To: Design
From: Engineering manager, outdoor products
Subject: Kick-off, cantilever patio umbrella

Hotels and restaurants ask us for a large umbrella with nothing standing among their tables. We will make a cantilever patio umbrella: a mast at the side, and a canopy hung over the guests. Plan for 1,200 a year.

What it must do:
- Shade at least 3.2 m across in every direction. The canopy may span 4.5 m at most, or neighbouring umbrellas touch.
- Leave at least 2.1 m of headroom under the canopy's edge, and stay below 3.5 m overall.
- Follow the sun: turn all the way round, and lock at least every 45 degrees.
- Open by one waiter's hand in 30 s, with no more than 65 N. If he lets go at any point, the canopy must stay where it is. It must never run down on a guest.
- Closed, be no more than 500 mm across.

Wind and stability:
- It stands open in a wind of 10 m/s. Take this as 80 N sideways, from any side, with 200 N downward, both at the top of the canopy's support.
- In every locked position, keep a factor of at least 1.25 against tipping. It stands free; terraces can't be drilled.

Base and handling:
- Footprint 0.8 x 1.2 m at most, and no higher than 160 mm, so that it can serve as a low step beside planters.
- Ballast comes in 500 mm square slabs, the size that our customers' slab trolleys carry.
- Nothing lifted during set-up weighs more than 25 kg.

It stays outdoors all season, in sun, rain and pool-side air, on uneven paving.

We have a sewing room, a joinery, metal cutting, forming, machining, welding and painting. Our regular suppliers cover extrusions, castings, pressings, mouldings, glass fibre, plating, galvanizing, springs, turned parts and standard hardware.

**Design reasoning**

**What the brief comes down to**

The canopy's weight and the wind hang far outside a small base. Three things follow: ballast in little height, a mast that carries a large bending moment and still turns, and a hand drive that can't run away. I estimate the canopy with its head at 16 kg and the cable pull, as the cloth comes taut, at 400 N. The brake is rated for 600 N.

**Getting the canopy over the tables**

1. *Fixed boom, folding canopy.* A boom that is hinged and cranked up would need a moving joint for about 820 Nm. I fix the boom, and let only the ribs, their struts and a runner move.

2. *A kinked mast.* The foot must be plumb to turn. A plumb mast all the way up would need its axis over 2,050 mm from the canopy's, because the nearest rib with its cloth tab reaches 2,016 mm and the mast's half width is 40 mm. Leaning the 1,880 mm upright back by 11° moves its top back 359 mm. The canopy's axis then lies only 1,718 mm from the turning axis.

3. *Mast section.* The mast is 80 x 80 x 5 mm tube. About 820 Nm over 35 cm³ is 23 MPa, and roughly 42 MPa once the mitred corner's lower strength is allowed for. The local peak beside the kink's weld is 62 MPa. There 6063-T6 keeps only 65 MPa, and 6061-T6 keeps 115, so the mast is 6061-T6. The boom, 69 mm square, slides into the elbow and is bolted, so that it ships separately.

**Standing up in the wind**

4. *Steel ballast.* Even at the limits of the brief, two bays of concrete some 125 mm deep hold 2 x 0.25 m² x 0.125 m x 2,400 kg/m³ = 150 kg. On a lever of 0.5 m at most that gives 736 Nm. Some 900 Nm are needed: 1.25 times the wind, plus about 200 Nm for the umbrella's own overhang. Twelve galvanized steel slabs, 500 x 500 x 12 mm, weigh 22.7 kg each and 272 kg together. They lie six high in two 506 mm bays, with 38 mm free above. Their hand holes are off centre, and each layer is turned end for end to leave room for fingers.

5. *A fifth foot under the mast.* The tipping line runs from this foot to the next one at the side. The ballast acts 0.381 m behind it: 2,671 N x 0.381 m = 1,017 Nm, or about 822 Nm after the umbrella's overhang. The wind gives 200 N x 1.60 m + 80 N x 3.03 m = 562 Nm. With four feet only, the ballast's lever falls to 0.266 m and its 709 Nm don't reach 1.25 times the wind's 598, even before the overhang is taken off.

**Turning under a bending moment**

6. *A long spigot inside the mast.* It is 60.3 x 4 mm steel pipe, 485 mm long. Its bearings are about 440 mm apart, so 860 Nm presses on them with 2 kN. The pipe sees 860 Nm / 9.3 cm³ = 92 MPa. Below, a glass-filled nylon disc carries the weight. Above, a square nylon cap bears across the mast's flat wall. Two screws in the mast, under the cap, hold the mast down.

7. *Twelve notches.* A 10 mm brass pin drops through the disc into a steel index plate. The wind's torque is 80 N x 1.718 m = 137 Nm, or 2.3 kN at 60 mm radius: 29 MPa in the pin. The notches are radial, so the pin also seats when the mast leans in its bearing play.

**Opening without a pole in the shade**

8. *A short centre tube.* A tube that guided the runner all the way would end about 1 m above the floor, among the guests. Mine ends 15 mm below the open runner's pins. The runner hangs free on its cable for most of its 1,355 mm stroke, and a cone guides it onto the tube near the top.

9. *Eight ribs.* Ribs of 2,000 mm and struts of 980 mm are 30 x 20 x 1.5 mm tube. Each strut lies beside its rib and leans in by 1.5° to a radial slot, so that the thrusts don't twist the runner. A spreader ring keeps the closed ribs 4.5° off plumb, so that the struts can push them outward. A stabilizer bar from the nearest rib to the mast stops the canopy from twisting.

10. *A load brake.* A plain ratchet lets the canopy drop once its pawl is lifted. A 10:1 worm would need 112 turns on this drum. I thread the drum on its axle: the load screws it against two friction discs and a ratchet, and lowering works only as fast as the hand turns. The drum takes 11.2 turns. Wound past shut, it jams on the chassis, so the cable can't go on backwards.

11. *Cable outside.* The 2.5 mm stainless cable runs behind the mast and above the boom, where wear can be seen. A safety cord backs it up while the canopy is open.

**How 1,200 a year are made**

- Mast, boom, ribs, struts and frame bars: extruded tube, sawn and drilled in jigs. Holes allow for the powder coat.
- Frame and mast: TIG welded, then coated; threads lie away from the seams or are tapped after welding.
- Cover, rim and winch chassis: laser cut and formed, with bend radii to suit the sheet.
- Slabs, spigot and index plate: steel, hot-dip galvanized, open so that zinc and rain drain.
- Head: A356, gravity die cast on two sand cores. The boom's cuff has 2 mm of play for core scatter, taken up by hand screws.
- Hubs, terminals, disc and caps: moulded nylon, cored and drafted.
- Axle, drum and sheaves: turned.
- Canopy: flat acrylic panels sewn to webbing tapes, with a vent over the crown and a closing strap along one hem.
- Bought: levelling feet, cable, ferrule, cord, the lock pin's wire, grommets, pins and stainless fasteners.

**Order of assembly**

1. Weld and coat frame, cover and mast; galvanize the spigot.
2. Fit the feet, lay in the slabs, bolt down spigot and index plate. Add cover, disc and spigot cap.
3. Fit the corner pulley and the boom. Lower the mast over the cap into the disc; add the hold-down screws and the lock pin on its wire.
4. Build the winch on the bench and clamp it to the mast.
5. Build the canopy on its centre tube, fit cord, cloth and head, and slide it onto the boom.
6. Thread the cable; fit the cord's knob, stabilizer and crank; test.

**Check against the brief**

- Shade 3.2 m: met, 3.56 m between opposite hems. Span 4.5 m: met, 4.03 m over the tabs.
- Headroom 2.1 m: met, 2.43 m; I estimate 2.30 m at the far tip with sag and play. The cord's knob hangs at 1.97 m under the middle, to be within reach.
- Height 3.5 m: met, 3.10 m.
- Turning and locking: met, all round, every 30°. A loose pin could be mislaid, and without it the wind can swing the canopy into people, so a short wire ties it to the disc under the mast.
- Opening in 30 s: to be tested. Cranking takes 22 s at 30 turns a minute; undoing the strap, setting the cord and pinning the stabilizer come on top, with under 8 s left for all three. If they take longer, the cord and the stabilizer need catches that close by themselves.
- Hand force 65 N: to be tested. 400 N x 19.25 mm / 200 mm is 38.5 N, and about 56 N with friction.
- Staying put: to be tested; the brake's grip rests on friction figures. Missed if the cable breaks during cranking, when the safety cord is off: a second line that holds the runner all the way must be added, as below the short centre tube a catch would have nothing to grip.
- Closed, 500 mm: met by sum, once the cloth is tied. The frame is 430 mm across, but loose cloth hangs wider until a 1.6 m strap gathers it. The strap is sewn to one panel at its end; while the canopy is open, hook-and-loop keeps it flat along that panel's hem, with its last 0.12 m folded back. At the hems 12.1 m of cloth go round 1.35 m: 9 layers of 0.5 mm, or 4.5 mm a side. Even folds five times as thick make only 475 mm, and the strap still laps by 0.1 m.
- Tipping, 1.25: met by sum, 1.46.
- Strength in wind: to be tested. In a mast of 76 x 76 x 3 mm tube the local peak beside the kink's weld would be an estimated 109 MPa against 115, a factor of 1.06 where the trade asks about 1.65. The 80 x 80 x 5 mm tube brings it to 109 MPa x 20 cm³ / 35 cm³ = 62 MPa, a factor of 1.8. It costs about 4 kg, and leaves 4 mm between the mast and the nearest rib's tab.
- Base: met, 713 x 1,074 mm over the foot pads and 145 mm high at the deck. Its use as a step isn't shown: the 2 mm cover rests on the rim, 15 mm above the frame's bars. The bars need packing up to it, and its sag over the bays under a person must be worked out.
- Uneven paving: met by five levelling feet; the 160 mm limit leaves them 15 mm of lift.
- Slabs of 500 mm: met. Lifts of 25 kg: met, 22.7 kg. The price is twelve slabs to carry.
- Outdoor life: missed, as the cable's life isn't known; the rest is to be tested. The sheaves' roots are only about 10 cable diameters across, so the cable is a wear part. If it broke during cranking the canopy would run down, so an endurance test must set after how many openings it is changed.

The model that follows has no set life for its cable. We won't release the umbrella until that, the runner's hold and the cover's support are settled and the tests named above are passed.

design.py (build123d, millimetres) builds the pieces and their assembly, and ends with product, the parts list, where each made piece names the folder of its shop programs. Part 1 of 3:

FILE: design.py
"""Cantilever patio umbrella: 4 m octagon on a turning mast, opened by a load-brake winch."""

from math import asin, atan, cos, degrees, pi, radians, sin, sqrt, tan

from build123d import *


WALL, DRAFT = 3, 1  # of the mouldings
DRAIN_D = 4  # rain holes in the mast's socket and the winch's cover
PRESS_FIT = 0.09  # of the acetal bearing in its reamed hole

# Base
BACK, NOSE, HALF, CORNER = -605, 100, 535, 110
DECK, SKIRT, SKIN = 145, 120, 2
SEAM = -60  # where the nose band takes over from the folded skirts
SLITS, SLIT_H = (45, 35, 300), 4  # between the band's stitch welds: at its ends, corners and front
SLAB, SLAB_H, LAYERS, BAY = 500, 12, 6, 506  # steel, as the low base has no room for 200 kg of concrete
HAND_L, HAND_W, HAND_YS = 110, 45, (192, -170)  # hand holes
RIM_T, INSET = 4, 5  # frame inside the cover
BAR_H, BAR_W, SPINE_W, BAR_T = 100, 25, 40, 2.5
LEDGE_W, LEDGE_T = 40, 5
PLATE_T, PAD_W, TOE_L, TOE_W = 15, 130, 100, 200  # mast pad and toe plate
PAD_Z = DECK - SKIN
FRAME_Z = PAD_Z - PLATE_T - BAR_H
BAY_BACK = BACK + INSET + BAR_W
BAY_FRONT = BAY_BACK + BAY
RIM_X, RIM_Y = NOSE - INSET - RIM_T, HALF - INSET - RIM_T
FOOT_Y, TOE_X, NUT_HOLE = 512, 70, 13  # M10 rivet nuts, which fold out to 18 inside the bars; the far feet
BAR_XS = (BAY_BACK - BAR_W / 2, BAY_FRONT + BAR_W / 2)

# Turntable
SPIGOT_D, SPIGOT_T, SPIGOT_L, SPIGOT_CAP_H, CAP_ROOF = 60.3, 4, 485, 30, 3.5  # 2 inch pipe
FLANGE_D, FLANGE_T, BOLT_R, BOLT_SINK = 144, 8, 48, 22.8
INDEX_H, INDEX_R, INDEX_BORE, POSITIONS = 10, 60, 69, 12  # the bore clears the spigot's weld
DISC_D, DISC_T, SOCKET_H, SOCKET_T, BOSS_T, BUSH_H = 142, 4, 22, 4, 3.8, 40
LOCK_D, LOCK_UP, LOCK_R, LOCK_ANGLE, LOCK_GRIP, LOCK_LIFT = 10, 46, 15, 60, 20, 12
WIRE, WIRE_HOLE, WIRE_X, WIRE_UP = 1.5, 2, 48, 18  # ties the lock pin to the disc
DRAIN_R, DRAIN_ANGLE, DRAIN_H = 38, 60, 1.5  # inside the mast, in line with two of the notches
CAP_SCREW, CAP_SINK, CAP_BOSS = -7, 9.6, 8  # two countersunk screws in the cap's corners keep it on the spigot
CAP_GROOVE_W, CAP_GROOVE_D = 5, SPIGOT_D - 5  # their tips run in this groove
FLANGE_Z = PAD_Z + FLANGE_T
DISC_Z = FLANGE_Z + INDEX_H
HOLD_Z = FLANGE_Z + SPIGOT_L - SPIGOT_CAP_H - 4  # two screws in the mast lie under the cap and hold the mast down
HOLD_OFF = 22  # from the middle of the wall, where it bends most

# Mast and boom
MAST, MAST_T, MAST_R, BOOM, BOOM_T = 80, 5, 4, 69, 3
CAP_W, CAP_CORNER, CAP_T = MAST - 2 * MAST_T - 1.2, 8, 2.5  # the nylon cap swells by 0.8 outdoors; rain passes its corners
KINK_Z, LEAN, UPRIGHT, RISE, ELBOW = 670, 11, 1880, 14, 150
REACH = 2140  # along the boom, from the corner to the centre tube
BOOM_IN, BOOM_BOLT, SLEEVE_D, SLEEVE_T = 8, 65, 12, 1.5  # the boom is mitred to stop short of the elbow's weld
MAST_Z = DISC_Z + DISC_T
KINK_CUT, CORNER_CUT = LEAN / 2, (90 + LEAN - RISE) / 2
CABLE, SHEAVE_D, SHEAVE_W, SHEAVE_ROOT = 2.5, 34, 12, 26  # the cable is 7 x 19 stainless
SHEAVE_PIN, SHEAVE_BORE, GROOVE = 10, 10.2, 3
KEEPER_R, KEEPER_ANGLE = SHEAVE_D / 2 + 2.5, 125  # a screw across the cheeks keeps a slack cable in its groove
SHEAVE_R = (SHEAVE_ROOT + CABLE) / 2
CHEEK_T, CHEEK_GAP, CHEEK_L, PULLEY = 4, 13, 66, (4, 30)  # the axle from the elbow's outer corner

# Head
HEAD, HEAD_TOP, HEAD_BOTTOM, HEAD_CORE, CAST_DRAFT = 56, 57, -67, 37, 2
CUFF_L, CUFF_T, CUFF_PLAY = 142, 4.5, 2  # the play takes up the sand core's scatter
CUFF_SCREWS, CUFF_BOSS, CUFF_SEAT = (70, 120), 8, 5  # pointed hand screws seat in the boom and press it on the cuff's wall
BOOM_END = 39.6  # where the boom meets the head
HEAD_BOLTS, HEAD_BOLT_HOLE, CAP_H = (0, -50), 6.6, 8  # M6 clearance to ISO 273
HEAD_SHEAVE, HEAD_SLEEVE = 35, 38

# Canopy
RIBS, RIB, SLOPE, STRUT_AT, STRUT = 8, 2000, 13, 940, 980
DEPTH, WIDTH, TUBE_T, TUBE_R = 30, 20, 1.5, 2  # rib and strut section
SPACER, STAY_GAP = 6, 3
SIDE = WIDTH + SPACER  # each strut's head lies beside its rib
SKEW = degrees(asin(SIDE / STRUT))  # it leans in to a radial slot, so that the eight thrusts don't twist the runner
STAY_SIDE = WIDTH + STAY_GAP
POLE_D, POLE_T, POLE_TOP, DROP = 40, 3, 14, 135
HEAD_BORE, POLE_FIT = POLE_D + 0.4, POLE_D + 0.5  # in the head, and in what is slid onto the tube
HUB_R, HUB_H, HUB_FLOOR, PIN_R, PIN_D, PIN_L = 54, 11, 4.5, 38, 5, 16  # hinge pins trapped between the halves
BLADE, SLOT_IN, SLEEVE_H, CROWN_H, CROWN_BOLT = 8, 26.5, 60, 40, 30
HUB_SCREW_R, RIB_SLOT, STRUT_SLOT, WAIST = 44, BLADE + 0.4, BLADE + 1.2, 2.5  # pivot bores open out by WAIST degrees
GATE_IN, GATE_OUT, GATE_POCKET, GATE_ROOM = 32, 44, 7, 1  # pockets in each hub half clear the other's gate scar
CUP_H, CUP_R, STOP_D, STOP_L, STOP_NOSE = 62, 11, 16, 18, 9
FERRULE_D, FERRULE_L = 7, 10  # swaged on the cable's end
CLEAT_R, CLEAT_NOSE, CLEAT_H, CLEAT_T, CLEAT_GAP = 85, 10, 30, 4, 4
DOCK, CONE_H, CONE_PIN, MOUTH = 15, 36, 7, 6  # the tube's end under the runner's pins, and the runner's lead-in
SPREADER_R, SPREADER_RIM, SPREADER_DOWN, STOP_R, COLLAR_H, COLLAR_SCREW = 52, 12, 377, 31, 32, 22
SEAL_R, SEAL_Z = 72, (12.7, 46, 58)
CORD_R, CORD_ANGLE, CORD_DROP, KNOB_D, KNOB_H = 36, 157.5, 340, 24, 26
CORD_HOLE, CORD_STOP, CORD_SLACK, CORD_SWING = 3.5, 10, 4.5, 5  # one stop on the cord lies on the crown, one under the cleat
NECK, ROUND_NECK, ROUND_R, PLUG, RIVET_IN, TIP_SCREW = 25, 20, 13, 35, 17, 6  # plugs inside the tubes
RIVET_HOLE = 4.2  # leaves room for the powder coat
STAY, STAY_AT, STAY_LOW, STAY_OFF, STAY_FOLD = 535, 1935, -3, 18, 99
CLEVIS_SCREWS = (44, -44)
CLOTH, TAB_TURN, TAB_L = 0.5, 45, 28  # the cloth lies in flat, taut panels
TAPE_W, TAPE_T, GROMMET, STRAP_AT, STRAP_W, STRAP_T = 25, 1.5, 5.5, 480, 38, 1  # webbing
TIE_GAP = 2  # between the closing strap and the hem's binding
VENT_IN, VENT_OUT, PANEL_IN, PANEL_OUT, HOLLOW, HEM = 68, 570, 470, 2025, 45, 20  # along the seams
PITCH = 360 / RIBS

# Winch, drawn with X away from the mast, Y up the mast and Z toward the crank
WINCH_AT, BOX_X, BOX_LOW, BOX_HIGH, BOX_T, BOX_DRAFT = 262, 72, -41, 66, 2.5, 0.6
CHASSIS_T, CHASSIS_IN, CHASSIS_X, CHASSIS_Y = 3, 31, 58, (-37, 60)
TAIL_W, TAIL_SCREW, GUIDE_X, GUIDE_H = 40, -66, 48, 20  # the guide stands over the drum's tangent
MIDDLE, WINCH_PIN = -4, 40  # the mast's middle plane, and the pin that locates the winch on it
GUIDE_D, GUIDE_L, GUIDE_CLIP, GUIDE_ENDS = 9, 5.5, -2.8, (-24, 13)  # it floats in a slot as long as the drum
AXLE_X, COLLAR_D, SEAT_D, THREAD_D, JOURNAL_D = 30, 30, 18, 16, 12
COLLAR_Z, SEAT_Z, THREAD_Z, AXLE_END, AXLE_TAP = 24.7, 12, (8, -30.8), -35.1, 12
BRAKE_D, BRAKE_T, RATCHET_T, RATCHET_R, TOOTH, TEETH = 36, 1.5, 4, 24, 4, 12
DRUM_D, DRUM_RIM, DRUM_T, DRUM_END, GRUB_R, ANCHOR, DEAD_TURNS = 36, 47, 3.5, -30.3, 13.5, 6.5, 3
PAWL_AT, PAWL_TURN = (-22, 24.5), -17  # its pivot from the axle, and how far round the ratchet it is set
STUD_D, SPRING_Y, SPRING_L, SPRING_D, SPRING_WIRE = 14, 45.5, 12, 6.2, 0.6
BEARING_D, BEARING_BORE, BUSH_OUT, BOX_SCREWS = 34, COLLAR_D + 0.2, 14, ((50, 48), (50, -28))
CRANK, CRANK_D, CRANK_OUT, CRANK_BEND, CRANK_POSE, GRIP_L = 200, 12, 44, 18, 106, 80
SQUARE, SQUARE_L = 9, 12
CHASSIS_OUT = CHASSIS_IN + CHASSIS_T
RATCHET_Z = COLLAR_Z - BRAKE_T - RATCHET_T
DRUM_Z = RATCHET_Z - BRAKE_T
BOX_Z = CHASSIS_OUT + 0.8 + BOX_T - MIDDLE
PAWL = tuple((Pos(AXLE_X, 0) * Rot(0, 0, PAWL_TURN) * Pos(*PAWL_AT)).position)[:2]


def sind(a):
    return sin(radians(a))


def cosd(a):
    return cos(radians(a))


def tand(a):
    return tan(radians(a))


# Where the pieces stand
ON_UPRIGHT = Pos(0, 0, KINK_Z) * Rot(0, -LEAN, 0)
ON_BOOM = Pos((ON_UPRIGHT * Pos(0, 0, UPRIGHT)).position) * Rot(0, 90 - RISE, 0)
ON_HEAD = Pos((ON_BOOM * Pos(0, 0, REACH)).position)
ON_HUB = ON_HEAD * Pos(0, 0, -DROP)
ON_WINCH = ON_UPRIGHT * Plane((-MAST / 2, -MIDDLE, WINCH_AT), (-1, 0, 0), (0, 1, 0)).location
ON_AXLE = ON_WINCH * Pos(AXLE_X, 0)
ON_CRANK = ON_AXLE * Rot(0, 0, CRANK_POSE)
ON_PULLEY = ON_BOOM * Plane((-MAST / 2, 0, -MAST / 2 * tand(CORNER_CUT)), (0, 0, 1), (0, -1, 0)).location


def spread(slope):
    """How far the runner's pins lie under the ribs' pins when the ribs hang at this slope."""
    return STRUT_AT * sind(slope) + sqrt(STRUT**2 - SIDE**2 - (STRUT_AT * cosd(slope)) ** 2)


SHUT = 90 - degrees(asin((SPREADER_R - SPREADER_RIM * tand(DRAFT) + DEPTH / 2 - PIN_R) / (SPREADER_DOWN - SPREADER_RIM)))
STROKE = spread(SHUT) - spread(SLOPE)
STRUT_RISE = degrees(asin((spread(SLOPE) - STRUT_AT * sind(SLOPE)) / (STRUT * cosd(SKEW))))
POLE_L = POLE_TOP + DROP + spread(SLOPE) + DOCK
ON_RUNNER = ON_HUB * Pos(0, 0, -spread(SLOPE))
ON_RIBS = [ON_HUB * Rot(0, 0, k * PITCH) * Pos(PIN_R, 0) * Rot(90, 0, 0) * Rot(0, 0, -SLOPE) for k in range(RIBS)]
ON_STRUT_PINS = [ON_RUNNER * Rot(0, 0, k * PITCH) * Pos(PIN_R, 0) * Rot(90, 0, 0) * Rot(0, 0, STRUT_RISE) for k in range(RIBS)]
ON_STRUTS = [pin * Rot(0, -SKEW, 0) for pin in ON_STRUT_PINS]
ON_CLEAT = ON_RUNNER * Rot(0, 0, CORD_ANGLE) * Pos(CLEAT_R, 0)
STAY_RIB = RIBS // 2
STAY_TOP = (ON_UPRIGHT.inverse() * ON_RIBS[STAY_RIB] * Pos(STAY_AT, STAY_LOW, -STAY_SIDE)).position
STAY_LEAN = degrees(asin((STAY_TOP.X - MAST / 2 - STAY_OFF) / STAY))
CLEVIS_AT = STAY_TOP.Z - STAY * cosd(STAY_LEAN)
ON_STAY = ON_UPRIGHT * Pos(STAY_TOP) * Rot(-90, 0, 0) * Rot(0, 0, 90 + STAY_LEAN)
ON_CLEVIS = ON_UPRIGHT * Plane((MAST / 2, -STAY_SIDE, CLEVIS_AT), (0, 0, 1), (1, 0, 0)).location
FALL = degrees(atan(tand(SLOPE) / cosd(PITCH / 2)))  # of a panel, down its middle
GORE = degrees(atan(tand(PITCH / 2) * cosd(FALL)))  # half the angle between its seams
TAPE_EDGE = (Rot(0, 0, -PITCH / 2) * ON_HUB.inverse() * ON_RIBS[0] * Pos(0, DEPTH / 2 + TAPE_T, -TAPE_W / 2)).position
ON_PANELS = [ON_HUB * Pos(0, 0, TAPE_EDGE.Z + TAPE_EDGE.X * tand(FALL)) * Rot(0, 0, (k + 0.5) * PITCH) * Rot(0, FALL, 0) for k in range(RIBS)]

UP, DOWN = (Align.CENTER, Align.CENTER, Align.MIN), (Align.CENTER, Align.CENTER, Align.MAX)
FROM_X = (Align.MIN, Align.CENTER)


def turned(*points):
    """A body of revolution about Z from its (radius, z) outline."""
    with BuildPart() as p:
        with BuildSketch(Plane.XZ):
            Polygon(*points, align=None)
        revolve(axis=Axis.Z)
    return p.part


def ring(bore, d, h):
    return turned((bore / 2, 0), (d / 2, 0), (d / 2, h), (bore / 2, h))


def sleeve(bore, h, wall=WALL):
    """A moulded sleeve that narrows to its bore at the top."""
    r, foot = bore / 2, bore / 2 + h * tand(0.6)
    return turned((foot, 0), (foot + wall, 0), (r + wall, h), (r, h))


def box_tube(w, h, wall, r, start, end, holes=(), mitres=(0, 0)):
    """A length of box section along Z. Holes are (mouth, way, diameter, depth)."""
    with BuildPart() as p:
        with BuildSketch(Plane.XY.offset(start - w)):
            RectangleRounded(w, h, r)
            RectangleRounded(w - 2 * wall, h - 2 * wall, max(r - wall, 0.5), mode=Mode.SUBTRACT)
        extrude(amount=end - start + 2 * w)
        for z, mitre, keep in zip((start, end), mitres, (Keep.TOP, Keep.BOTTOM)):
            split(bisect_by=Plane((0, 0, z), z_dir=(-sind(mitre), 0, cosd(mitre))), keep=keep)
        if holes:
            add(drills(holes), mode=Mode.SUBTRACT)
    return p.part


def drills(holes):
    return [Solid.make_cylinder(d / 2, depth + 1, Plane(Vector(at) - Vector(way), z_dir=way)) for at, way, d, depth in holes]


def countersinks(holes, sink):
    return [Solid.make_cone(sink / 2 + 1, d / 2, (sink - d) / 2 + 1, Plane(Vector(at) - Vector(way), z_dir=way)) for at, way, d, _ in holes]


# Sawn sections: width, height, wall, corner, start, end, holes, mitres

def under(z, d):
    return (BAR_H / 2, 0, z), (-1, 0, 0), d, BAR_T + 2


def across(z, d, x=0):
    return (x, WIDTH / 2, z), (0, -1, 0), d, WIDTH + 4


RIB_HOLES = [across(NECK + RIVET_IN, RIVET_HOLE), across(STRUT_AT, 6.2), across(RIB - ROUND_NECK - RIVET_IN, RIVET_HOLE)]
BARS = {
    "Spine": (BAR_H, SPINE_W, BAR_T, 1.5, BAY_BACK, RIM_X, [under(TOE_X, NUT_HOLE)]),
    "Back bar": (BAR_H, BAR_W, BAR_T, 1.5, -RIM_Y, RIM_Y, [under(y, NUT_HOLE) for y in (-FOOT_Y, FOOT_Y)]),
    "Cross bar": (BAR_H, BAR_W, BAR_T, 1.5, SPINE_W / 2, RIM_Y, [under(FOOT_Y, NUT_HOLE)]),
    "Mast foot": (MAST, MAST, MAST_T, MAST_R, MAST_Z, KINK_Z,
                  [((-MAST / 2, HOLD_OFF, HOLD_Z), (1, 0, 0), 6, MAST_T + 2), ((HOLD_OFF, MAST / 2, HOLD_Z), (0, -1, 0), 6, MAST_T + 2)], (0, KINK_CUT)),  # M6
    "Upright": (MAST, MAST, MAST_T, MAST_R, 0, UPRIGHT,
                [((-MAST / 2, 0, WINCH_AT + y), (1, 0, 0), d, 6) for y, d in ((TAIL_SCREW, 9), (WINCH_PIN, 6.2))]
                + [((MAST / 2, -STAY_SIDE, CLEVIS_AT + z), (-1, 0, 0), 3.5, 6) for z in CLEVIS_SCREWS], (-KINK_CUT, -CORNER_CUT)),
    "Elbow": (MAST, MAST, MAST_T, MAST_R, 0, ELBOW, [((-MAST / 2, 0, BOOM_BOLT), (1, 0, 0), 8.5, MAST + 3)], (CORNER_CUT, 0)),
    "Boom": (BOOM, BOOM, BOOM_T, MAST_R, BOOM_IN, REACH - BOOM_END,
             [((-BOOM / 2, 0, BOOM_BOLT), (1, 0, 0), SLEEVE_D + 0.2, BOOM + 5)]
             + [((0, BOOM / 2, REACH - z), (0, -1, 0), CUFF_SEAT, 6) for z in CUFF_SCREWS], (CORNER_CUT, 0)),
    "Rib": (DEPTH, WIDTH, TUBE_T, TUBE_R, NECK, RIB - ROUND_NECK, RIB_HOLES),
    "Stabilizer rib": (DEPTH, WIDTH, TUBE_T, TUBE_R, NECK, RIB - ROUND_NECK, RIB_HOLES + [across(STAY_AT, 10.2, STAY_LOW)]),
    "Strut": (DEPTH, WIDTH, TUBE_T, TUBE_R, NECK, STRUT - ROUND_NECK, [across(z, RIVET_HOLE) for z in (NECK + RIVET_IN, STRUT - ROUND_NECK - RIVET_IN)]),
    "Stabilizer": (DEPTH, WIDTH, TUBE_T, TUBE_R, ROUND_NECK, STAY - ROUND_NECK, [across(z, RIVET_HOLE) for z in (ROUND_NECK + RIVET_IN, STAY - ROUND_NECK - RIVET_IN)]),
}
POLE_HOLES = [((0, POLE_D / 2, z), (0, -1, 0), d, POLE_D + 3) for z, d in (
    *((DROP + z, HEAD_BOLT_HOLE) for z in HEAD_BOLTS), (CROWN_BOLT, 5.3), (COLLAR_SCREW - SPREADER_DOWN, 3.4), (SLEEVE_H + COLLAR_SCREW - spread(SLOPE), 3.4))]
POLE_HOLES += [((0, way * POLE_D / 2, CONE_PIN - DOCK - spread(SLOPE)), (0, -way, 0), 3, POLE_T + 2) for way in (1, -1)]


def make_spine():
    return box_tube(*BARS["Spine"])


def make_back_bar():
    return box_tube(*BARS["Back bar"])


def make_cross_bar():
    return box_tube(*BARS["Cross bar"])


def make_mast_foot():
    return box_tube(*BARS["Mast foot"])


def make_upright():
    return box_tube(*BARS["Upright"])


def make_elbow():
    return box_tube(*BARS["Elbow"])


def make_boom():
    return box_tube(*BARS["Boom"])


def make_boom_sleeve():
    """Lies in both walls of the boom and keeps the bolt from crushing it."""
    return ring(SLEEVE_D - 2 * SLEEVE_T, SLEEVE_D, BOOM)


def make_rib():
    return box_tube(*BARS["Rib"])


def make_stabilizer_rib():
    return box_tube(*BARS["Stabilizer rib"])


def make_strut():
    return box_tube(*BARS["Strut"])


def make_stabilizer():
    return box_tube(*BARS["Stabilizer"])


def make_centre_tube():
    with BuildPart() as p:
        with Locations((0, 0, DROP + POLE_TOP - POLE_L)):
            add(ring(POLE_D - 2 * POLE_T, POLE_D, POLE_L))
        add(drills(POLE_HOLES), mode=Mode.SUBTRACT)
    return p.part


# Base

def nose_plan(start, inset):
    """The base's outline from start to its round end."""
    with BuildSketch() as s:
        with Locations((start, 0)):
            Rectangle(NOSE - inset - start, 2 * (HALF - inset), align=FROM_X)
        fillet(s.vertices().group_by(Axis.X)[-1], CORNER - inset)
    return s.sketch


def make_rim():
    with BuildPart() as p:
        with BuildSketch():
            add(nose_plan(BACK + INSET, INSET))
            add(nose_plan(BACK, INSET + RIM_T), mode=Mode.SUBTRACT)
        extrude(amount=BAR_H + PLATE_T)
    return p.part


def make_ledge():
    with BuildPart() as p:
        Box(LEDGE_W, BAY, LEDGE_T, align=UP)
    return p.part


def make_slab():
    """Each layer is turned end for end, so that the hand holes below leave room for the fingers."""
    with BuildPart() as p:
        with BuildSketch():
            RectangleRounded(SLAB, SLAB, 10)
            with Locations(*((0, y) for y in HAND_YS)):
                SlotOverall(HAND_L, HAND_W, mode=Mode.SUBTRACT)
        extrude(amount=SLAB_H)
    return p.part


def bolt_circle():
    return PolarLocations(BOLT_R, 4, 45)


def make_mast_pad():
    with BuildPart() as p:
        with BuildSketch(), Locations((BAY_FRONT, 0)):
            Rectangle(RIM_X - BAY_FRONT, PAD_W, align=FROM_X)
        extrude(amount=PLATE_T)
        with bolt_circle():
            Hole(10 / 2)  # M10
    return p.part


def make_toe_plate():
    with BuildPart() as p:
        with BuildSketch(), Locations((RIM_X + RIM_T - TOE_L, 0)):
            RectangleRounded(TOE_L, TOE_W, 5, align=FROM_X)
        extrude(amount=PLATE_T)
        with Locations((TOE_X, 0)):
            Hole(10 / 2)  # M10 for the fifth foot
    return p.part


RELIEF = 2.5 * SKIN

def make_cover():
    with BuildPart() as p:
        for inset, mode in ((0, Mode.ADD), (SKIN, Mode.SUBTRACT)):
            with BuildPart(mode=mode) as tray:
                with Locations((BACK + inset, 0, -inset)):
                    Box(SEAM - BACK - inset, 2 * (HALF - inset), SKIRT - inset, align=(Align.MIN, Align.CENTER, Align.MAX))
                fillet(tray.faces().sort_by(Axis.Z)[-1].edges().sort_by(Axis.X)[:3], 2 * SKIN - inset)
        with BuildSketch():
            add(nose_plan(SEAM, 0))
        extrude(amount=-SKIN)
        for way in (1, -1):
            with Locations((BACK, way * HALF)):
                Box(2 * RELIEF, 2 * RELIEF, 2 * RELIEF, mode=Mode.SUBTRACT)
            with Locations((BACK + SKIN + 0.25, way * HALF)):
                Box(0.5, 2 * SKIN, SKIRT, align=DOWN, mode=Mode.SUBTRACT)
            with Locations((SEAM + SKIN, way * HALF)):
                Box(2 * SKIN, 2 * RELIEF, 2 * SKIN, mode=Mode.SUBTRACT)
        Hole(FLANGE_D / 2 + 1)
    return p.part

def make_nose_band():
    at_end, at_corner, at_front = SLITS
    with BuildPart() as p:
        with BuildSketch():
            add(nose_plan(SEAM, 0))
            add(nose_plan(BACK, SKIN), mode=Mode.SUBTRACT)
        extrude(amount=SKIN - SKIRT)
        with BuildSketch():
            for way in (1, -1):
                with Locations((SEAM, way * HALF)):
                    Rectangle(at_end, 10, align=FROM_X)
                with Locations((NOSE - CORNER, way * (HALF - CORNER))), PolarLocations(CORNER, 1, way * 45):
                    Rectangle(10, at_corner)
                with Locations((NOSE, way * (PAD_W + at_front) / 2)):
                    Rectangle(10, at_front)
        extrude(amount=-SLIT_H, mode=Mode.SUBTRACT)
    return p.part


def make_spigot():
    with BuildPart() as p:
        add(ring(SPIGOT_D - 2 * SPIGOT_T, SPIGOT_D, SPIGOT_L))
        with Locations((0, 0, SPIGOT_L + CAP_SCREW - CAP_GROOVE_W / 2)):
            add(ring(CAP_GROOVE_D, SPIGOT_D + 2, CAP_GROOVE_W), mode=Mode.SUBTRACT)
    return p.part


def make_flange():
    with BuildPart() as p:
        add(ring(SPIGOT_D - 2 * SPIGOT_T - 2, FLANGE_D, FLANGE_T))
        with bolt_circle():
            Hole(10.5 / 2)
    return p.part


INDEX_HOLES = [((place.position.X, place.position.Y, INDEX_H), (0, 0, -1), 10.5, INDEX_H + 4) for place in bolt_circle()]


def index_blank():
    with BuildPart() as p:
        with BuildSketch():
            Circle(FLANGE_D / 2)
            Circle(INDEX_BORE / 2, mode=Mode.SUBTRACT)
            with PolarLocations(INDEX_R - LOCK_D / 2 - 1, POSITIONS):
                SlotOverall(3 * LOCK_D, LOCK_D + 0.5, align=FROM_X, mode=Mode.SUBTRACT)
        extrude(amount=INDEX_H)
    return p.part


def make_index_plate():
    """Bolted down with the flange. Its twelve radial notches take the lock pin wherever the mast leans, and drain."""
    with BuildPart() as p:
        add(index_blank())
        add(drills(INDEX_HOLES) + countersinks(INDEX_HOLES, BOLT_SINK), mode=Mode.SUBTRACT)
    return p.part


def disc_drains():
    return PolarLocations(DRAIN_R, 2, -DRAIN_ANGLE, 2 * DRAIN_ANGLE, endpoint=True)


def drain_grooves():
    """Under the disc, they lead the rain that runs down inside the mast out to the index plate's notches."""
    with BuildPart() as p:
        with BuildSketch(), disc_drains():
            SlotCenterPoint(((INDEX_R - DRAIN_R) / 2, 0), (0, 0), DRAIN_D + 1)
        extrude(amount=DRAIN_H, taper=5)
    return p.solids()


def make_rotation_disc():
    """Thrust bearing, socket and lower bush of the mast. Two webs tie the lock pin's boss to the socket."""
    socket, boss = MAST + 0.6, LOCK_D / 2 + BOSS_T
    wall = socket / 2 + SOCKET_T
    with BuildPart() as p:
        Cylinder(DISC_D / 2, DISC_T, align=UP)
        chamfer(p.edges().sort_by(Axis.Z)[-1], 1.2)
        with BuildSketch(Plane.XY.offset(DISC_T)):
            RectangleRounded(2 * wall, 2 * wall, MAST_R + SOCKET_T)
            with Locations((-INDEX_R, 0)):
                Rectangle(INDEX_R, 2 * boss, align=FROM_X)
        extrude(amount=SOCKET_H, taper=DRAFT / 2)
        with BuildSketch(Plane.XY.offset(DISC_T)):
            RectangleRounded(socket, socket, MAST_R)  # takes the 80 x 80 mast
            with Locations((-INDEX_R, 0)):
                Rectangle(INDEX_R - wall, 2 * (boss - WALL), align=FROM_X)
        extrude(amount=SOCKET_H, taper=-DRAFT / 2, mode=Mode.SUBTRACT)
        with Locations((-INDEX_R, 0, DISC_T)):
            Cone(boss + 0.1, boss - 0.1, SOCKET_H, align=UP)
        Hole(SPIGOT_D / 2 + 1.5)
        add(sleeve(SPIGOT_D + 0.5, BUSH_H, 3.6))
        with Locations((-INDEX_R, 0)):
            Cone(LOCK_D / 2 + 0.1, LOCK_D / 2 + 0.35, DISC_T + SOCKET_H, align=UP, mode=Mode.SUBTRACT)
        add(drain_grooves(), mode=Mode.SUBTRACT)
        add(drills([((-WIRE_X, boss, WIRE_UP), (0, -1, 0), WIRE_HOLE, 5)]), mode=Mode.SUBTRACT)  # drilled in one web, for the lock pin's wire
        with disc_drains():
            Hole(DRAIN_D / 2)
    return p.part


CAP_FLAT = (CAP_W - CAP_CORNER) * cosd(45)  # from the axis to a cut corner
CAP_HOLES = [((0, way * (CAP_FLAT - 0.25), CAP_SCREW), (0, -way, 0), 4, 15) for way in (1, -1)]


def cap_plan(inset):
    """A square with its cut corners on X and Y."""
    with BuildSketch() as s:
        Rectangle(CAP_W - 2 * inset, CAP_W - 2 * inset, rotation=45)
        Rectangle(2 * (CAP_FLAT - inset), 2 * (CAP_FLAT - inset), mode=Mode.INTERSECT)
    return s.sketch


def cap_body():
    bore = SPIGOT_D / 2 + 0.25
    mouth = bore + SPIGOT_CAP_H * tand(0.6)
    with BuildPart() as p:
        with BuildSketch(Plane.XY.offset(-SPIGOT_CAP_H)):
            add(cap_plan(0))
        extrude(amount=SPIGOT_CAP_H, taper=0.6)
        chamfer(p.faces().sort_by(Axis.Z)[-1].edges(), 1)
        Cone(CAP_W / 2 - 1.5, bore + 1.5, CAP_ROOF, align=UP)
        with BuildSketch(Plane.XY.offset(-CAP_T)) as pockets:
            add(cap_plan(CAP_T))
            Circle(bore + CAP_T, mode=Mode.SUBTRACT)
            with PolarLocations(0, 4):
                Rectangle(CAP_W, CAP_T, align=FROM_X, mode=Mode.SUBTRACT)
            fillet(pockets.vertices(), 1.2)
        extrude(amount=CAP_T - SPIGOT_CAP_H, taper=-0.6, mode=Mode.SUBTRACT)
        with BuildSketch(Plane.XY.offset(-CAP_T)):
            Rectangle(CAP_BOSS, 2 * CAP_FLAT - CAP_T)
        extrude(amount=CAP_T + CAP_SCREW - CAP_BOSS / 2, taper=DRAFT)
        Cone(mouth, bore, SPIGOT_CAP_H, align=DOWN, mode=Mode.SUBTRACT)
    return p.part


def make_spigot_cap():
    """The mast's upper bearing: square outside, so that it bears across the mast's wall and turns with it on the spigot.
    It is also the collar that holds the mast down."""
    with BuildPart() as p:
        add(cap_body())
        add(drills(CAP_HOLES) + countersinks(CAP_HOLES, CAP_SINK), mode=Mode.SUBTRACT)  # M4
    return p.part


LOCK_EYE = (-LOCK_R * (1 - cosd(LOCK_ANGLE)) - (LOCK_GRIP - 6) * sind(LOCK_ANGLE), LOCK_D / 2,
            LOCK_UP + LOCK_R * sind(LOCK_ANGLE) + (LOCK_GRIP - 6) * cosd(LOCK_ANGLE))  # for its wire, near the grip's end


def make_lock_pin():
    with BuildPart() as p:
        with BuildLine(Plane.XZ):
            shank = Line((0, 0), (0, LOCK_UP))
            bend = JernArc(shank @ 1, (0, 1), LOCK_R, LOCK_ANGLE)
            PolarLine(bend @ 1, LOCK_GRIP, 90 + LOCK_ANGLE)
        with BuildSketch():
            Circle(LOCK_D / 2)
        sweep()
        chamfer(p.faces().filter_by(GeomType.PLANE).edges(), 1)
        add(drills([(LOCK_EYE, (0, -1, 0), WIRE_HOLE, LOCK_D + 1)]), mode=Mode.SUBTRACT)
    return p.part


# Pulleys and head

def make_pulley_cheek():
    with BuildPart() as p:
        with BuildSketch():
            with BuildLine():
                x, y = PULLEY
                r = SHEAVE_D / 2 + 1
                Polyline((x + r, y), (x + r + 3, 9), (CHEEK_L, 7), (CHEEK_L, 0), (2, 0), (x - r * cosd(25), y - r * sind(25)))
                CenterArc(PULLEY, r, 0, 205)
            make_face()
            with Locations(PULLEY), PolarLocations(KEEPER_R, 1, KEEPER_ANGLE):
                Circle(5.5)
                Circle(3.4 / 2, mode=Mode.SUBTRACT)
        extrude(amount=CHEEK_T / 2, both=True)
        with Locations(PULLEY):
            Hole(6.5 / 2)
    return p.part


def make_sheave():
    bore, r, root, w = SHEAVE_BORE / 2, SHEAVE_D / 2, SHEAVE_ROOT / 2, SHEAVE_W / 2
    with BuildPart() as p:
        add(turned((bore, -w), (r, -w), (r, w), (bore, w)))
        with BuildSketch(Plane.XZ), Locations((root, 0)):
            SlotOverall(12, GROOVE, align=FROM_X)
        revolve(axis=Axis.Z, mode=Mode.SUBTRACT)
    return p.part


ON_CUFF = Plane((0, 0, 0), (0, 1, 0), (-cosd(RISE), 0, -sind(RISE)))
CUFF_IN = BOOM + CUFF_PLAY
CUFF_W = CUFF_IN + 2 * CUFF_T
HEAD_HOLES = [
    *(((0, HEAD / 2, z), (0, -1, 0), HEAD_BOLT_HOLE, HEAD + 3) for z in HEAD_BOLTS),
    *((tuple(ON_CUFF.from_local_coords((CUFF_W / 2 + CUFF_BOSS, 0, z))), (0, -1, 0), 8, CUFF_BOSS + CUFF_T + 4) for z in CUFF_SCREWS),  # M8
    *(((0, way * HEAD / 2, HEAD_SHEAVE), (0, -way, 0), d, 12) for way, d in ((1, 6.2), (-1, 6))),  # M6 for the sheave's bolt
    ((-HEAD / 2, 0, HEAD_SHEAVE + SHEAVE_R - 5), (1, 0, 0), 7.5, 14),  # for the cable
]


def head_body(top):
    """The head's outside, parted on its middle plane."""
    with BuildPart() as p:
        with BuildSketch(Plane.XZ), Locations((0, HEAD_BOTTOM)):
            Rectangle(HEAD, top - HEAD_BOTTOM, align=(Align.CENTER, Align.MIN))
        extrude(amount=HEAD / 2, both=True, taper=CAST_DRAFT)
        fillet(p.edges().filter_by(Axis.Z).filter_by(lambda e: abs(e.center().Y) > 1), 5)
        with BuildPart() as cuff:
            with BuildSketch(Plane.XZ):
                with Locations(Rot(0, 0, 180 + RISE)):
                    Rectangle(CUFF_L, CUFF_W + 2, align=FROM_X)
                with Locations((3 - HEAD / 2, 0)):
                    Rectangle(HEAD, 2 * CUFF_W, align=FROM_X, mode=Mode.SUBTRACT)
            extrude(amount=CUFF_W / 2, both=True, taper=CAST_DRAFT)
            fillet(cuff.edges().filter_by(Axis((0, 0, 0), ON_CUFF.z_dir)).filter_by(lambda e: abs(e.center().Y) > 1), 6)
        with BuildSketch(Plane.ZX.offset(CUFF_W / 2)), Locations(*((-z * sind(RISE), -z * cosd(RISE)) for z in CUFF_SCREWS)):
            Circle(9)
        extrude(amount=CUFF_BOSS, taper=5)
    return p.part


def head_cores(reach):
    """The two sand cores, with prints that reach so far past the casting."""
    with BuildPart() as p:
        with BuildSketch(ON_CUFF), Locations((CUFF_PLAY / 2, 0)):
            RectangleRounded(CUFF_IN, CUFF_IN, MAST_R)
        extrude(amount=CUFF_L + reach)
        split(bisect_by=Plane.YZ.offset(-HEAD / 2 - 2), keep=Keep.BOTTOM)
        with BuildSketch(Plane.XY.offset(HEAD_BOTTOM - reach)):
            RectangleRounded(HEAD_CORE, HEAD_CORE, 6)
        extrude(amount=HEAD_TOP - HEAD_BOTTOM + 2 * reach)
    return p.part


def make_head():
    with BuildPart() as p:
        add(head_body(HEAD_TOP + 2))
        split(bisect_by=Plane.XY.offset(HEAD_TOP), keep=Keep.BOTTOM)
        add(head_cores(5), mode=Mode.SUBTRACT)
        Hole(HEAD_BORE / 2)
        add(drills(HEAD_HOLES), mode=Mode.SUBTRACT)
    return p.part


FORK_HOLE = (0, 10, HEAD_SHEAVE - HEAD_TOP), (0, -1, 0), SHEAVE_PIN + 0.1, 24


def head_cap_body():
    roof, sheave = CAP_H - 2.5, HEAD_SHEAVE - HEAD_TOP
    with BuildPart() as p:
        with BuildSketch():
            RectangleRounded(HEAD, HEAD, 6)
        extrude(amount=CAP_H, taper=2)
        fillet(p.faces().sort_by(Axis.Z)[-1].edges(), 2)
        with BuildSketch():
            RectangleRounded(HEAD - 5, HEAD - 5, 3.5)
        extrude(amount=roof, taper=2, mode=Mode.SUBTRACT)
        with BuildSketch(Plane.XY.offset(roof)), GridLocations(1, SHEAVE_W + 3.5, 1, 2):
            Rectangle(35.5, 3)
        extrude(amount=sheave - roof - 10, taper=DRAFT / 2)
        with BuildSketch(Plane.XY.offset(roof)), Locations((3, 0)):
            Rectangle(2.2, SHEAVE_W + 3.5)
        extrude(amount=sheave + SHEAVE_D / 2 + 0.7 - roof, taper=DRAFT)
    return p.part


def make_head_cap():
    """Inside it two cheeks centre the sheave, and a rib over the groove keeps the cable in."""
    with BuildPart() as p:
        add(head_cap_body())
        add(drills([FORK_HOLE]), mode=Mode.SUBTRACT)
    return p.part


# Hubs and centre tube fittings

def hub_screws():
    return PolarLocations(HUB_SCREW_R, 4, PITCH / 2)


def hub_gates(bosses):
    """Where a half's gate lies, in each of the four ways that the halves go together."""
    return PolarLocations(GATE_IN, 4, PITCH / 2) if bosses else PolarLocations(GATE_OUT, 4, -PITCH / 2)


def pin_seats():
    with BuildPart() as p, PolarLocations(PIN_R, RIBS):
        Cylinder(PIN_D / 2 + 0.05, PIN_L + 0.4, rotation=(90, 0, 0))
    return p.solids()


def hub_half(slot, bosses):
    """Half a hub on its parting face: eight radial slots, each with half a seat for a hinge pin."""
    with BuildPart() as p:
        with BuildSketch():
            Circle(HUB_R)
            with PolarLocations(SLOT_IN, RIBS):
                Rectangle(HUB_R, slot, align=FROM_X, mode=Mode.SUBTRACT)
        extrude(amount=HUB_H, taper=DRAFT)
        with BuildSketch(Plane.XY.offset(HUB_H)):
            Circle(HUB_R - WALL)
            with PolarLocations(SLOT_IN - WALL, RIBS):
                Rectangle(HUB_R, slot + 2 * WALL, align=FROM_X, mode=Mode.SUBTRACT)
        extrude(amount=HUB_FLOOR - HUB_H, taper=DRAFT, mode=Mode.SUBTRACT)
        Cone(SLOT_IN - 1.4, SLOT_IN - 1.6, HUB_H, align=UP)
        Hole(POLE_D / 2 + 1.5)
        add(pin_seats(), mode=Mode.SUBTRACT)
        with hub_gates(not bosses):
            Cone(GATE_POCKET / 2, GATE_POCKET / 2 - GATE_ROOM, GATE_ROOM, align=UP, mode=Mode.SUBTRACT)
        with hub_screws():
            if bosses:
                Cone(4.4, 4.2, HUB_H, align=UP)
                Cone(1.8, 1.68, HUB_H, align=UP, mode=Mode.SUBTRACT)
            else:
                Hole(4.5 / 2)
    return p.part


def side_hole(z, d):
    return [((0, way * (POLE_D / 2 + 4), z), (0, -way, 0), d, 8) for way in (1, -1)]


def make_crown():
    with BuildPart() as p:
        add(hub_half(RIB_SLOT, False))
        add(sleeve(POLE_FIT, CROWN_H))
        add(drills(side_hole(CROWN_BOLT, 5.3)), mode=Mode.SUBTRACT)
        with PolarLocations(CORD_R, 2, CORD_ANGLE):  # for the safety cord, either way round on the bolt
            Hole(CORD_HOLE / 2)
    return p.part


def make_hub_collar():
    with BuildPart() as p:
        add(hub_half(RIB_SLOT, True))
        add(sleeve(POLE_FIT, SLEEVE_H))
        with PolarLocations(CORD_R, 1, CORD_ANGLE):
            Hole(CORD_HOLE / 2)
        mirror(about=Plane.XY, mode=Mode.REPLACE)
    return p.part


def make_runner():
    r = POLE_D / 2 + 0.3
    with BuildPart() as p:
        add(hub_half(STRUT_SLOT, True))
        add(sleeve(2 * r, SLEEVE_H, WALL + 0.4))
        with Locations((0, 0, SLEEVE_H)):
            Cone(r, r + WALL - 0.1, MOUTH, align=DOWN, mode=Mode.SUBTRACT)  # wider than the cable lets the cone's point stray
    return p.part


def make_runner_cup():
    r = POLE_D / 2 + 0.8
    with BuildPart() as p:
        add(hub_half(STRUT_SLOT, False))
        add(turned((r, 0), (r + WALL, 0), (r + WALL - 0.3, DOCK + 3), (CUP_R, CUP_H), (STOP_NOSE / 2, CUP_H), (STOP_NOSE / 2, CUP_H - 4), (CUP_R - 2, CUP_H - 4), (r - 0.3, DOCK + 2)))
        with BuildSketch(Plane.XY.rotated((0, 0, CORD_ANGLE))):  # the cleat: a fork on a box arm, webbed to the cup
            with Locations((HUB_R - CLEAT_T, 0)):
                Rectangle(CLEAT_R + CLEAT_NOSE - HUB_R + CLEAT_T, CLEAT_GAP + 2 * CLEAT_T, align=FROM_X)
            with Locations((CLEAT_R - CLEAT_GAP / 2, 0)):
                SlotOverall(2 * CLEAT_NOSE, CLEAT_GAP, align=FROM_X, mode=Mode.SUBTRACT)
        extrude(amount=CLEAT_H, taper=DRAFT / 2)
        with BuildSketch(Plane.XY.rotated((0, 0, CORD_ANGLE))), Locations((HUB_R, 0)):
            SlotOverall(CLEAT_R - CLEAT_GAP / 2 - CLEAT_T - HUB_R, CLEAT_GAP, align=FROM_X)
        extrude(amount=CLEAT_H, taper=-DRAFT / 2, mode=Mode.SUBTRACT)
        with BuildPart():
            with BuildSketch(Plane.XY.rotated((0, 0, CORD_ANGLE))):
                Rectangle(HUB_R - 1, CLEAT_T, align=FROM_X)
            extrude(amount=CLEAT_H, taper=DRAFT / 2)
            add(turned((0, 0), (r + 1.5, 0), (r + 1.5, DOCK + 2), (CUP_R - 1, CUP_H - 2), (0, CUP_H - 2)), mode=Mode.SUBTRACT)
        mirror(about=Plane.XY, mode=Mode.REPLACE)
    return p.part


CONE_HOLE = (0, POLE_D / 2 - POLE_T, CONE_PIN), (0, -1, 0), 3, POLE_D


def cone_body():
    r, plug, top = POLE_D / 2, POLE_D / 2 - POLE_T - 0.2, 2 * CONE_PIN
    return turned((plug - 2.2, top), (plug - 0.15, top), (plug, 0), (r, 0), (r - 0.05, -2), (2.3, -CONE_H), (1.6, -CONE_H), (1.7, 5 - CONE_H), (plug - 2.4, -3))


def make_cone():
    """Guides the runner onto the centre tube."""
    with BuildPart() as p:
        add(cone_body())
        add(drills([CONE_HOLE]), mode=Mode.SUBTRACT)
    return p.part


def collar(r, rim):
    """A sleeve with a flange, screwed to the centre tube."""
    with BuildPart() as p:
        inner = POLE_D / 2 + 1.5
        add(turned((inner, 0), (r, 0), (r - rim * tand(DRAFT), rim), (r - rim * tand(DRAFT) - 2.6, rim), (r - 4, WALL), (inner, WALL)))
        add(sleeve(POLE_FIT, COLLAR_H))
        add(drills(side_hole(COLLAR_SCREW, 4.5)), mode=Mode.SUBTRACT)
    return p.part


def make_spreader():
    with BuildPart() as p:
        add(collar(SPREADER_R, SPREADER_RIM))
        with PolarLocations(CORD_R, 1, CORD_ANGLE):
            Hole(6 / 2)
    return p.part


def make_stop_collar():
    return collar(STOP_R, 10)


def make_crown_seal():
    r, (rim, neck, top) = POLE_D / 2 - 0.5, SEAL_Z
    return turned((r, top), (r, neck), (r + 3, neck - 3), (SEAL_R - 3.5, rim), (SEAL_R, rim), (SEAL_R, rim + 1), (r + 3.5, neck + 0.5), (r + 2.5, top))


def make_cable_stop():
    """Rests on the cable's ferrule; the runner sits on it and can swivel."""
    bore, seat, r, nose = CABLE / 2 + 0.15, FERRULE_D / 2 + 0.25, STOP_D / 2, STOP_NOSE / 2 - 0.1
    return turned((seat, 0), (r - 1, 0), (r, 1), (r, STOP_L), (nose, STOP_L), (nose, STOP_L + 5), (bore, STOP_L + 5), (bore, FERRULE_L + 1), (seat, FERRULE_L + 1))


def make_cord_knob():
    r = KNOB_D / 2
    return turned((r - 2.5, 0), (r, 0), (r - 0.5, KNOB_H - 3), (r - 3.5, KNOB_H), (1.7, KNOB_H), (1.7, KNOB_H - 3), (r - 4.5, KNOB_H - 3), (r - 3, KNOB_H - 4.5))


# Terminals: pivot at the origin, plug toward +X

def nose(r, neck, inset=0):
    """A terminal's outline, from its round end to its shoulder."""
    with BuildSketch() as s:
        Circle(r - inset)
        flare = neck - WALL - inset
        Polygon((0, inset - r), (flare, inset - DEPTH / 2), (flare, DEPTH / 2 - inset), (0, r - inset), align=None)
    return s.sketch


def terminal(r, neck, width, bore=0):
    """A cored nylon end with its plug for the 30 x 20 tube."""
    high, wide = DEPTH - 2 * TUBE_T - 0.4, WIDTH - 2 * TUBE_T - 0.4
    with BuildPart() as p:
        extrude(nose(r, neck), width / 2, taper=DRAFT)
        with BuildSketch(), Locations((neck - WALL - 0.5, 0)):
            Rectangle(WALL + 0.5, DEPTH, align=FROM_X)
        extrude(amount=WIDTH / 2, taper=DRAFT)
        with BuildSketch(), Locations((neck - 1, 0)):
            Rectangle(PLUG + 1, high, align=FROM_X)
        extrude(amount=wide / 2, taper=DRAFT)
        with BuildSketch(Plane.XY.offset(WIDTH / 2)):
            add(nose(r, neck + 2, WALL))
            with Locations((neck + 0.3, 0)):
                Rectangle(PLUG + 5, high - 2 * WALL, align=FROM_X)
        extrude(amount=(WALL - WIDTH) / 2, taper=DRAFT, mode=Mode.SUBTRACT)
        with Locations((neck + RIVET_IN, 0)):
            Cone(5, 4.8, wide / 2, align=UP)
            Hole(RIVET_HOLE / 2)
        if bore:
            Cone(6.4, 6.2, width / 2, align=UP)
            Cone(bore / 2, bore / 2 + width / 2 * tand(WAIST), width / 2, align=UP, mode=Mode.SUBTRACT)
        mirror(about=Plane.XY)
    return p.part


def make_hub_terminal():
    return terminal(7, NECK, BLADE, PIN_D + 0.2)


def make_round_terminal():
    return terminal(ROUND_R, ROUND_NECK, WIDTH, 6.2)


TIP_HOLE = (TIP_SCREW, DEPTH / 2, 0), (0, -1, 0), 3.5, 16


def make_tip_terminal():
    with BuildPart() as p:
        add(terminal(DEPTH / 2, ROUND_NECK, WIDTH))
        with BuildSketch(Plane.XZ.offset(1 - DEPTH / 2)), Locations((TIP_SCREW, 0)):
            Circle(4.3)
        extrude(amount=17.5)
        add(drills([TIP_HOLE]), mode=Mode.SUBTRACT)
    return p.part


CLEVIS_T, CLEVIS_GAP = 4, WIDTH + 0.6

CLEVIS_HOLE = (0, CLEVIS_GAP / 2 + CLEVIS_T + 0.5, STAY_OFF), (0, -1, 0), 6.2, CLEVIS_GAP + 2 * CLEVIS_T + 3


def make_clevis():
    with BuildPart() as p:
        with BuildSketch():
            RectangleRounded(CLEVIS_SCREWS[0] - CLEVIS_SCREWS[1] + 16, CLEVIS_GAP + 2 * CLEVIS_T + 1, 6)
        extrude(amount=CLEVIS_T, taper=DRAFT)
        with BuildPart():
            with BuildSketch():
                Rectangle(46, CLEVIS_GAP + 2 * CLEVIS_T + 0.6)
            extrude(amount=2 * STAY_OFF, taper=DRAFT / 2)
            with BuildSketch(Plane.XY.offset(CLEVIS_T)):
                Rectangle(60, CLEVIS_GAP)
            extrude(amount=2 * STAY_OFF, taper=-DRAFT / 2, mode=Mode.SUBTRACT)
            with BuildSketch(Plane.XZ):
                Polygon((-20, 0), (20, 0), (16, STAY_OFF), (-16, STAY_OFF), align=None)
                with Locations((0, STAY_OFF)):
                    Circle(16)
            extrude(amount=WIDTH, both=True, mode=Mode.INTERSECT)
        with Locations(*((x, 0) for x in CLEVIS_SCREWS)):
            Hole(4.5 / 2)
        add(drills([CLEVIS_HOLE]), mode=Mode.SUBTRACT)
    return p.part

# Cloth

def gore(inner, outer, hollow, inner_hollow=0):
    """A flat piece between two seams; its edges sweep in toward the crown by their hollows."""
    def edge(at, sweep):
        x, y = at * cosd(GORE), at * sind(GORE)
        return ThreePointArc((x, -y), (x - sweep, 0), (x, y)) if sweep else Line((x, -y), (x, y))

    with BuildPart() as p:
        with BuildSketch():
            with BuildLine():
                near, far = edge(inner, inner_hollow), edge(outer, hollow)
                Line(near @ 0, far @ 0)
                Line(near @ 1, far @ 1)
            make_face()
        extrude(amount=CLOTH, dir=(0, 0, 1))
    return p.part


def make_panel():
    return gore(PANEL_IN, PANEL_OUT, HOLLOW)


def make_hem_binding():
    return gore(PANEL_OUT - HEM, PANEL_OUT, HOLLOW, HOLLOW)


def make_vent_panel():
    return gore(VENT_IN, VENT_OUT, 12)


def make_rib_tape():
    """Webbing that backs a seam along its rib, takes the grommet, and runs on over the tip as a pull tab."""
    middle = DEPTH / 2 + TAPE_T / 2
    with BuildPart() as p:
        with BuildLine():
            run = Line((NECK, middle), (RIB, middle))
            turn = JernArc(run @ 1, (1, 0), middle, -TAB_TURN)
            PolarLine(turn @ 1, TAB_L, -TAB_TURN)
        with BuildSketch(Plane.YZ.offset(NECK)), Locations((middle, 0)):
            Rectangle(TAPE_T, TAPE_W)
        sweep()
        add(drills([((RIB - TIP_SCREW, DEPTH / 2 + TAPE_T, 0), (0, -1, 0), GROMMET, 3)]), mode=Mode.SUBTRACT)
    return p.part


def make_closing_strap():
    """Sewn to one panel at its end, it gathers the closed cloth. Drawn as it lies along the hem while the canopy is open;
    its hook-and-loop and the last 120 of its 1600, folded back, are left out."""
    outer = PANEL_OUT - HEM - TIE_GAP
    return gore(outer - STRAP_W / cosd(GORE), outer, HOLLOW, HOLLOW)


def make_rib_strap():
    """Ties the tape down on its rib. Its hook-and-loop lap is left out."""
    with BuildPart() as p:
        with BuildSketch(Plane.YZ):
            for grow, mode in ((STRAP_T, Mode.ADD), (0, Mode.SUBTRACT)):
                with BuildSketch(mode=mode) as s:
                    with Locations((-DEPTH / 2 - grow, 0)):
                        Rectangle(DEPTH + grow, WIDTH + 2 * grow, align=FROM_X)
                    fillet(s.vertices().group_by(Axis.X)[0], TUBE_R + grow)
        extrude(amount=STRAP_W / 2, both=True)
    return p.part


# Winch

CHASSIS_HOLES = [
    ((0, SPRING_Y, RATCHET_Z + RATCHET_T / 2), (1, 0, 0), 4, CHASSIS_T + 2),
    ((0, WINCH_PIN, MIDDLE), (1, 0, 0), 6, CHASSIS_T + 3),
    ((AXLE_X + GRUB_R, 0, -CHASSIS_OUT), (0, 0, 1), 5, CHASSIS_T + 2),  # for a key to the drum's set screw
    ((*PAWL, CHASSIS_OUT), (0, 0, -1), 6, CHASSIS_T + 2),
    ((AXLE_X, 0, -CHASSIS_OUT), (0, 0, 1), BUSH_OUT, CHASSIS_T + 6),
    ((AXLE_X, 0, CHASSIS_OUT), (0, 0, -1), BEARING_D, CHASSIS_T + 12),
    *(((*at, CHASSIS_OUT), (0, 0, -1), 3, CHASSIS_T + 2) for at in BOX_SCREWS),
]


def make_winch_chassis():
    low, high = CHASSIS_Y
    with BuildPart() as p:
        with BuildSketch(Plane.XZ.offset(-low)) as section:
            for inset, mode in ((0, Mode.ADD), (CHASSIS_T, Mode.SUBTRACT)):
                with BuildSketch(mode=mode) as s:
                    with Locations((inset, 0)):
                        Rectangle(CHASSIS_X - inset, 2 * (CHASSIS_OUT - inset), align=FROM_X)
                    fillet(s.vertices().group_by(Axis.X)[0], 2 * CHASSIS_T - inset)
        extrude(amount=low - high)
        with BuildSketch(Plane.YZ), Locations((TAIL_SCREW - TAIL_W / 2, MIDDLE)):
            SlotOverall(2 * TAIL_W + low - TAIL_SCREW, TAIL_W, align=FROM_X)
            with Locations((TAIL_W / 2, 0)):
                Circle(6.6 / 2, mode=Mode.SUBTRACT)
        extrude(amount=CHASSIS_T)
        add(drills(CHASSIS_HOLES), mode=Mode.SUBTRACT)
    return p.part


BOX_HOLES = [  # the cover is drawn with Z away from the mast
    ((0, BOX_Z, AXLE_X), (0, -1, 0), CRANK_D + 2, 9),
    *(((y, BOX_Z, x), (0, -1, 0), 3.4, 6) for x, y in BOX_SCREWS),
    ((BOX_LOW, 0, BOX_X - BOX_T - 1 - DRAIN_D / 2), (1, 0, 0), DRAIN_D, 6),  # in the corner that hangs lowest on the leaning mast
]


def guide_slot(reach):
    with BuildPart() as p:
        with BuildSketch(Plane.YZ.offset(BOX_HIGH - 2 * BOX_T)):
            SlotCenterPoint((sum(GUIDE_ENDS) / 2 - MIDDLE, GUIDE_X), (GUIDE_ENDS[1] - MIDDLE, GUIDE_X), GUIDE_D + 0.3)
        extrude(amount=reach)
    return p.part


def winch_shell():
    with BuildPart() as p:
        for inset, mode in ((0, Mode.ADD), (BOX_T, Mode.SUBTRACT)):
            with BuildPart(mode=mode) as shell:
                with BuildSketch(), Locations((BOX_LOW + inset, 0)):
                    Rectangle(BOX_HIGH - BOX_LOW - 2 * inset, 2 * (BOX_Z - inset), align=FROM_X)
                extrude(amount=BOX_X - inset, taper=BOX_DRAFT)
                fillet(shell.edges().filter_by(lambda e: e.center().Z > 1), 3.5 - inset)
        with BuildSketch(), Locations((BOX_LOW, 0)):
            Rectangle(10, TAIL_W + 1)
        extrude(amount=CHASSIS_T + 0.3, taper=5, mode=Mode.SUBTRACT)
        add(guide_slot(3 * BOX_T), mode=Mode.SUBTRACT)
    return p.part


def make_winch_cover():
    with BuildPart() as p:
        add(winch_shell())
        add(drills(BOX_HOLES), mode=Mode.SUBTRACT)
    return p.part


def make_cable_guide():
    """Follows the cable along the drum, so that the cable runs straight to the corner sheave."""
    r = GUIDE_D / 2 - 0.05
    with BuildPart() as p:
        add(turned((2, -GUIDE_L), (r, -GUIDE_L), (r, 0), (7, 0), (3.5, GUIDE_H), (2, GUIDE_H)))
        with Locations((0, 0, GUIDE_CLIP - 1)):
            add(ring(7, 20, 1), mode=Mode.SUBTRACT)  # DIN 6799 7
    return p.part


def axle_outline():
    top, end = THREAD_Z
    return [(0, AXLE_END), (JOURNAL_D / 2 - 0.5, AXLE_END), (JOURNAL_D / 2 - 0.02, AXLE_END + 0.5), (JOURNAL_D / 2 - 0.02, end), (THREAD_D / 2 - 1.3, end),
            (THREAD_D / 2, end + 1.3), (THREAD_D / 2, SEAT_Z), (SEAT_D / 2 - 0.04, SEAT_Z), (SEAT_D / 2 - 0.04, COLLAR_Z),
            (COLLAR_D / 2 - 0.05, COLLAR_Z), (COLLAR_D / 2 - 0.05, CHASSIS_OUT), (0, CHASSIS_OUT)]


def make_axle():
    with BuildPart() as p:
        add(turned(*axle_outline()))  # M16 in the drum
        add(drills([((0, 0, AXLE_END), (0, 0, 1), d, depth) for d, depth in ((8, AXLE_TAP), (6.8, AXLE_TAP + 3))]), mode=Mode.SUBTRACT)  # M8, for the screw that takes the jammed drum's thrust
        with Locations((0, 0, THREAD_Z[0])):
            add(ring(THREAD_D - 3, 20, SEAT_Z - THREAD_Z[0]), mode=Mode.SUBTRACT)
        with Locations((0, 0, CHASSIS_OUT)):
            Hole((SQUARE + 0.2) / 2, SQUARE_L + 3)
            Box(SQUARE + 0.2, SQUARE + 0.2, SQUARE_L, align=DOWN, mode=Mode.SUBTRACT)
    return p.part


DRUM_HOLES = [((DRUM_D / 2, 0, DRUM_END + ANCHOR), (-1, 0, 0), CABLE + 0.2, 7.5), ((GRUB_R, 0, DRUM_END), (0, 0, 1), 4, ANCHOR + 1.5)]
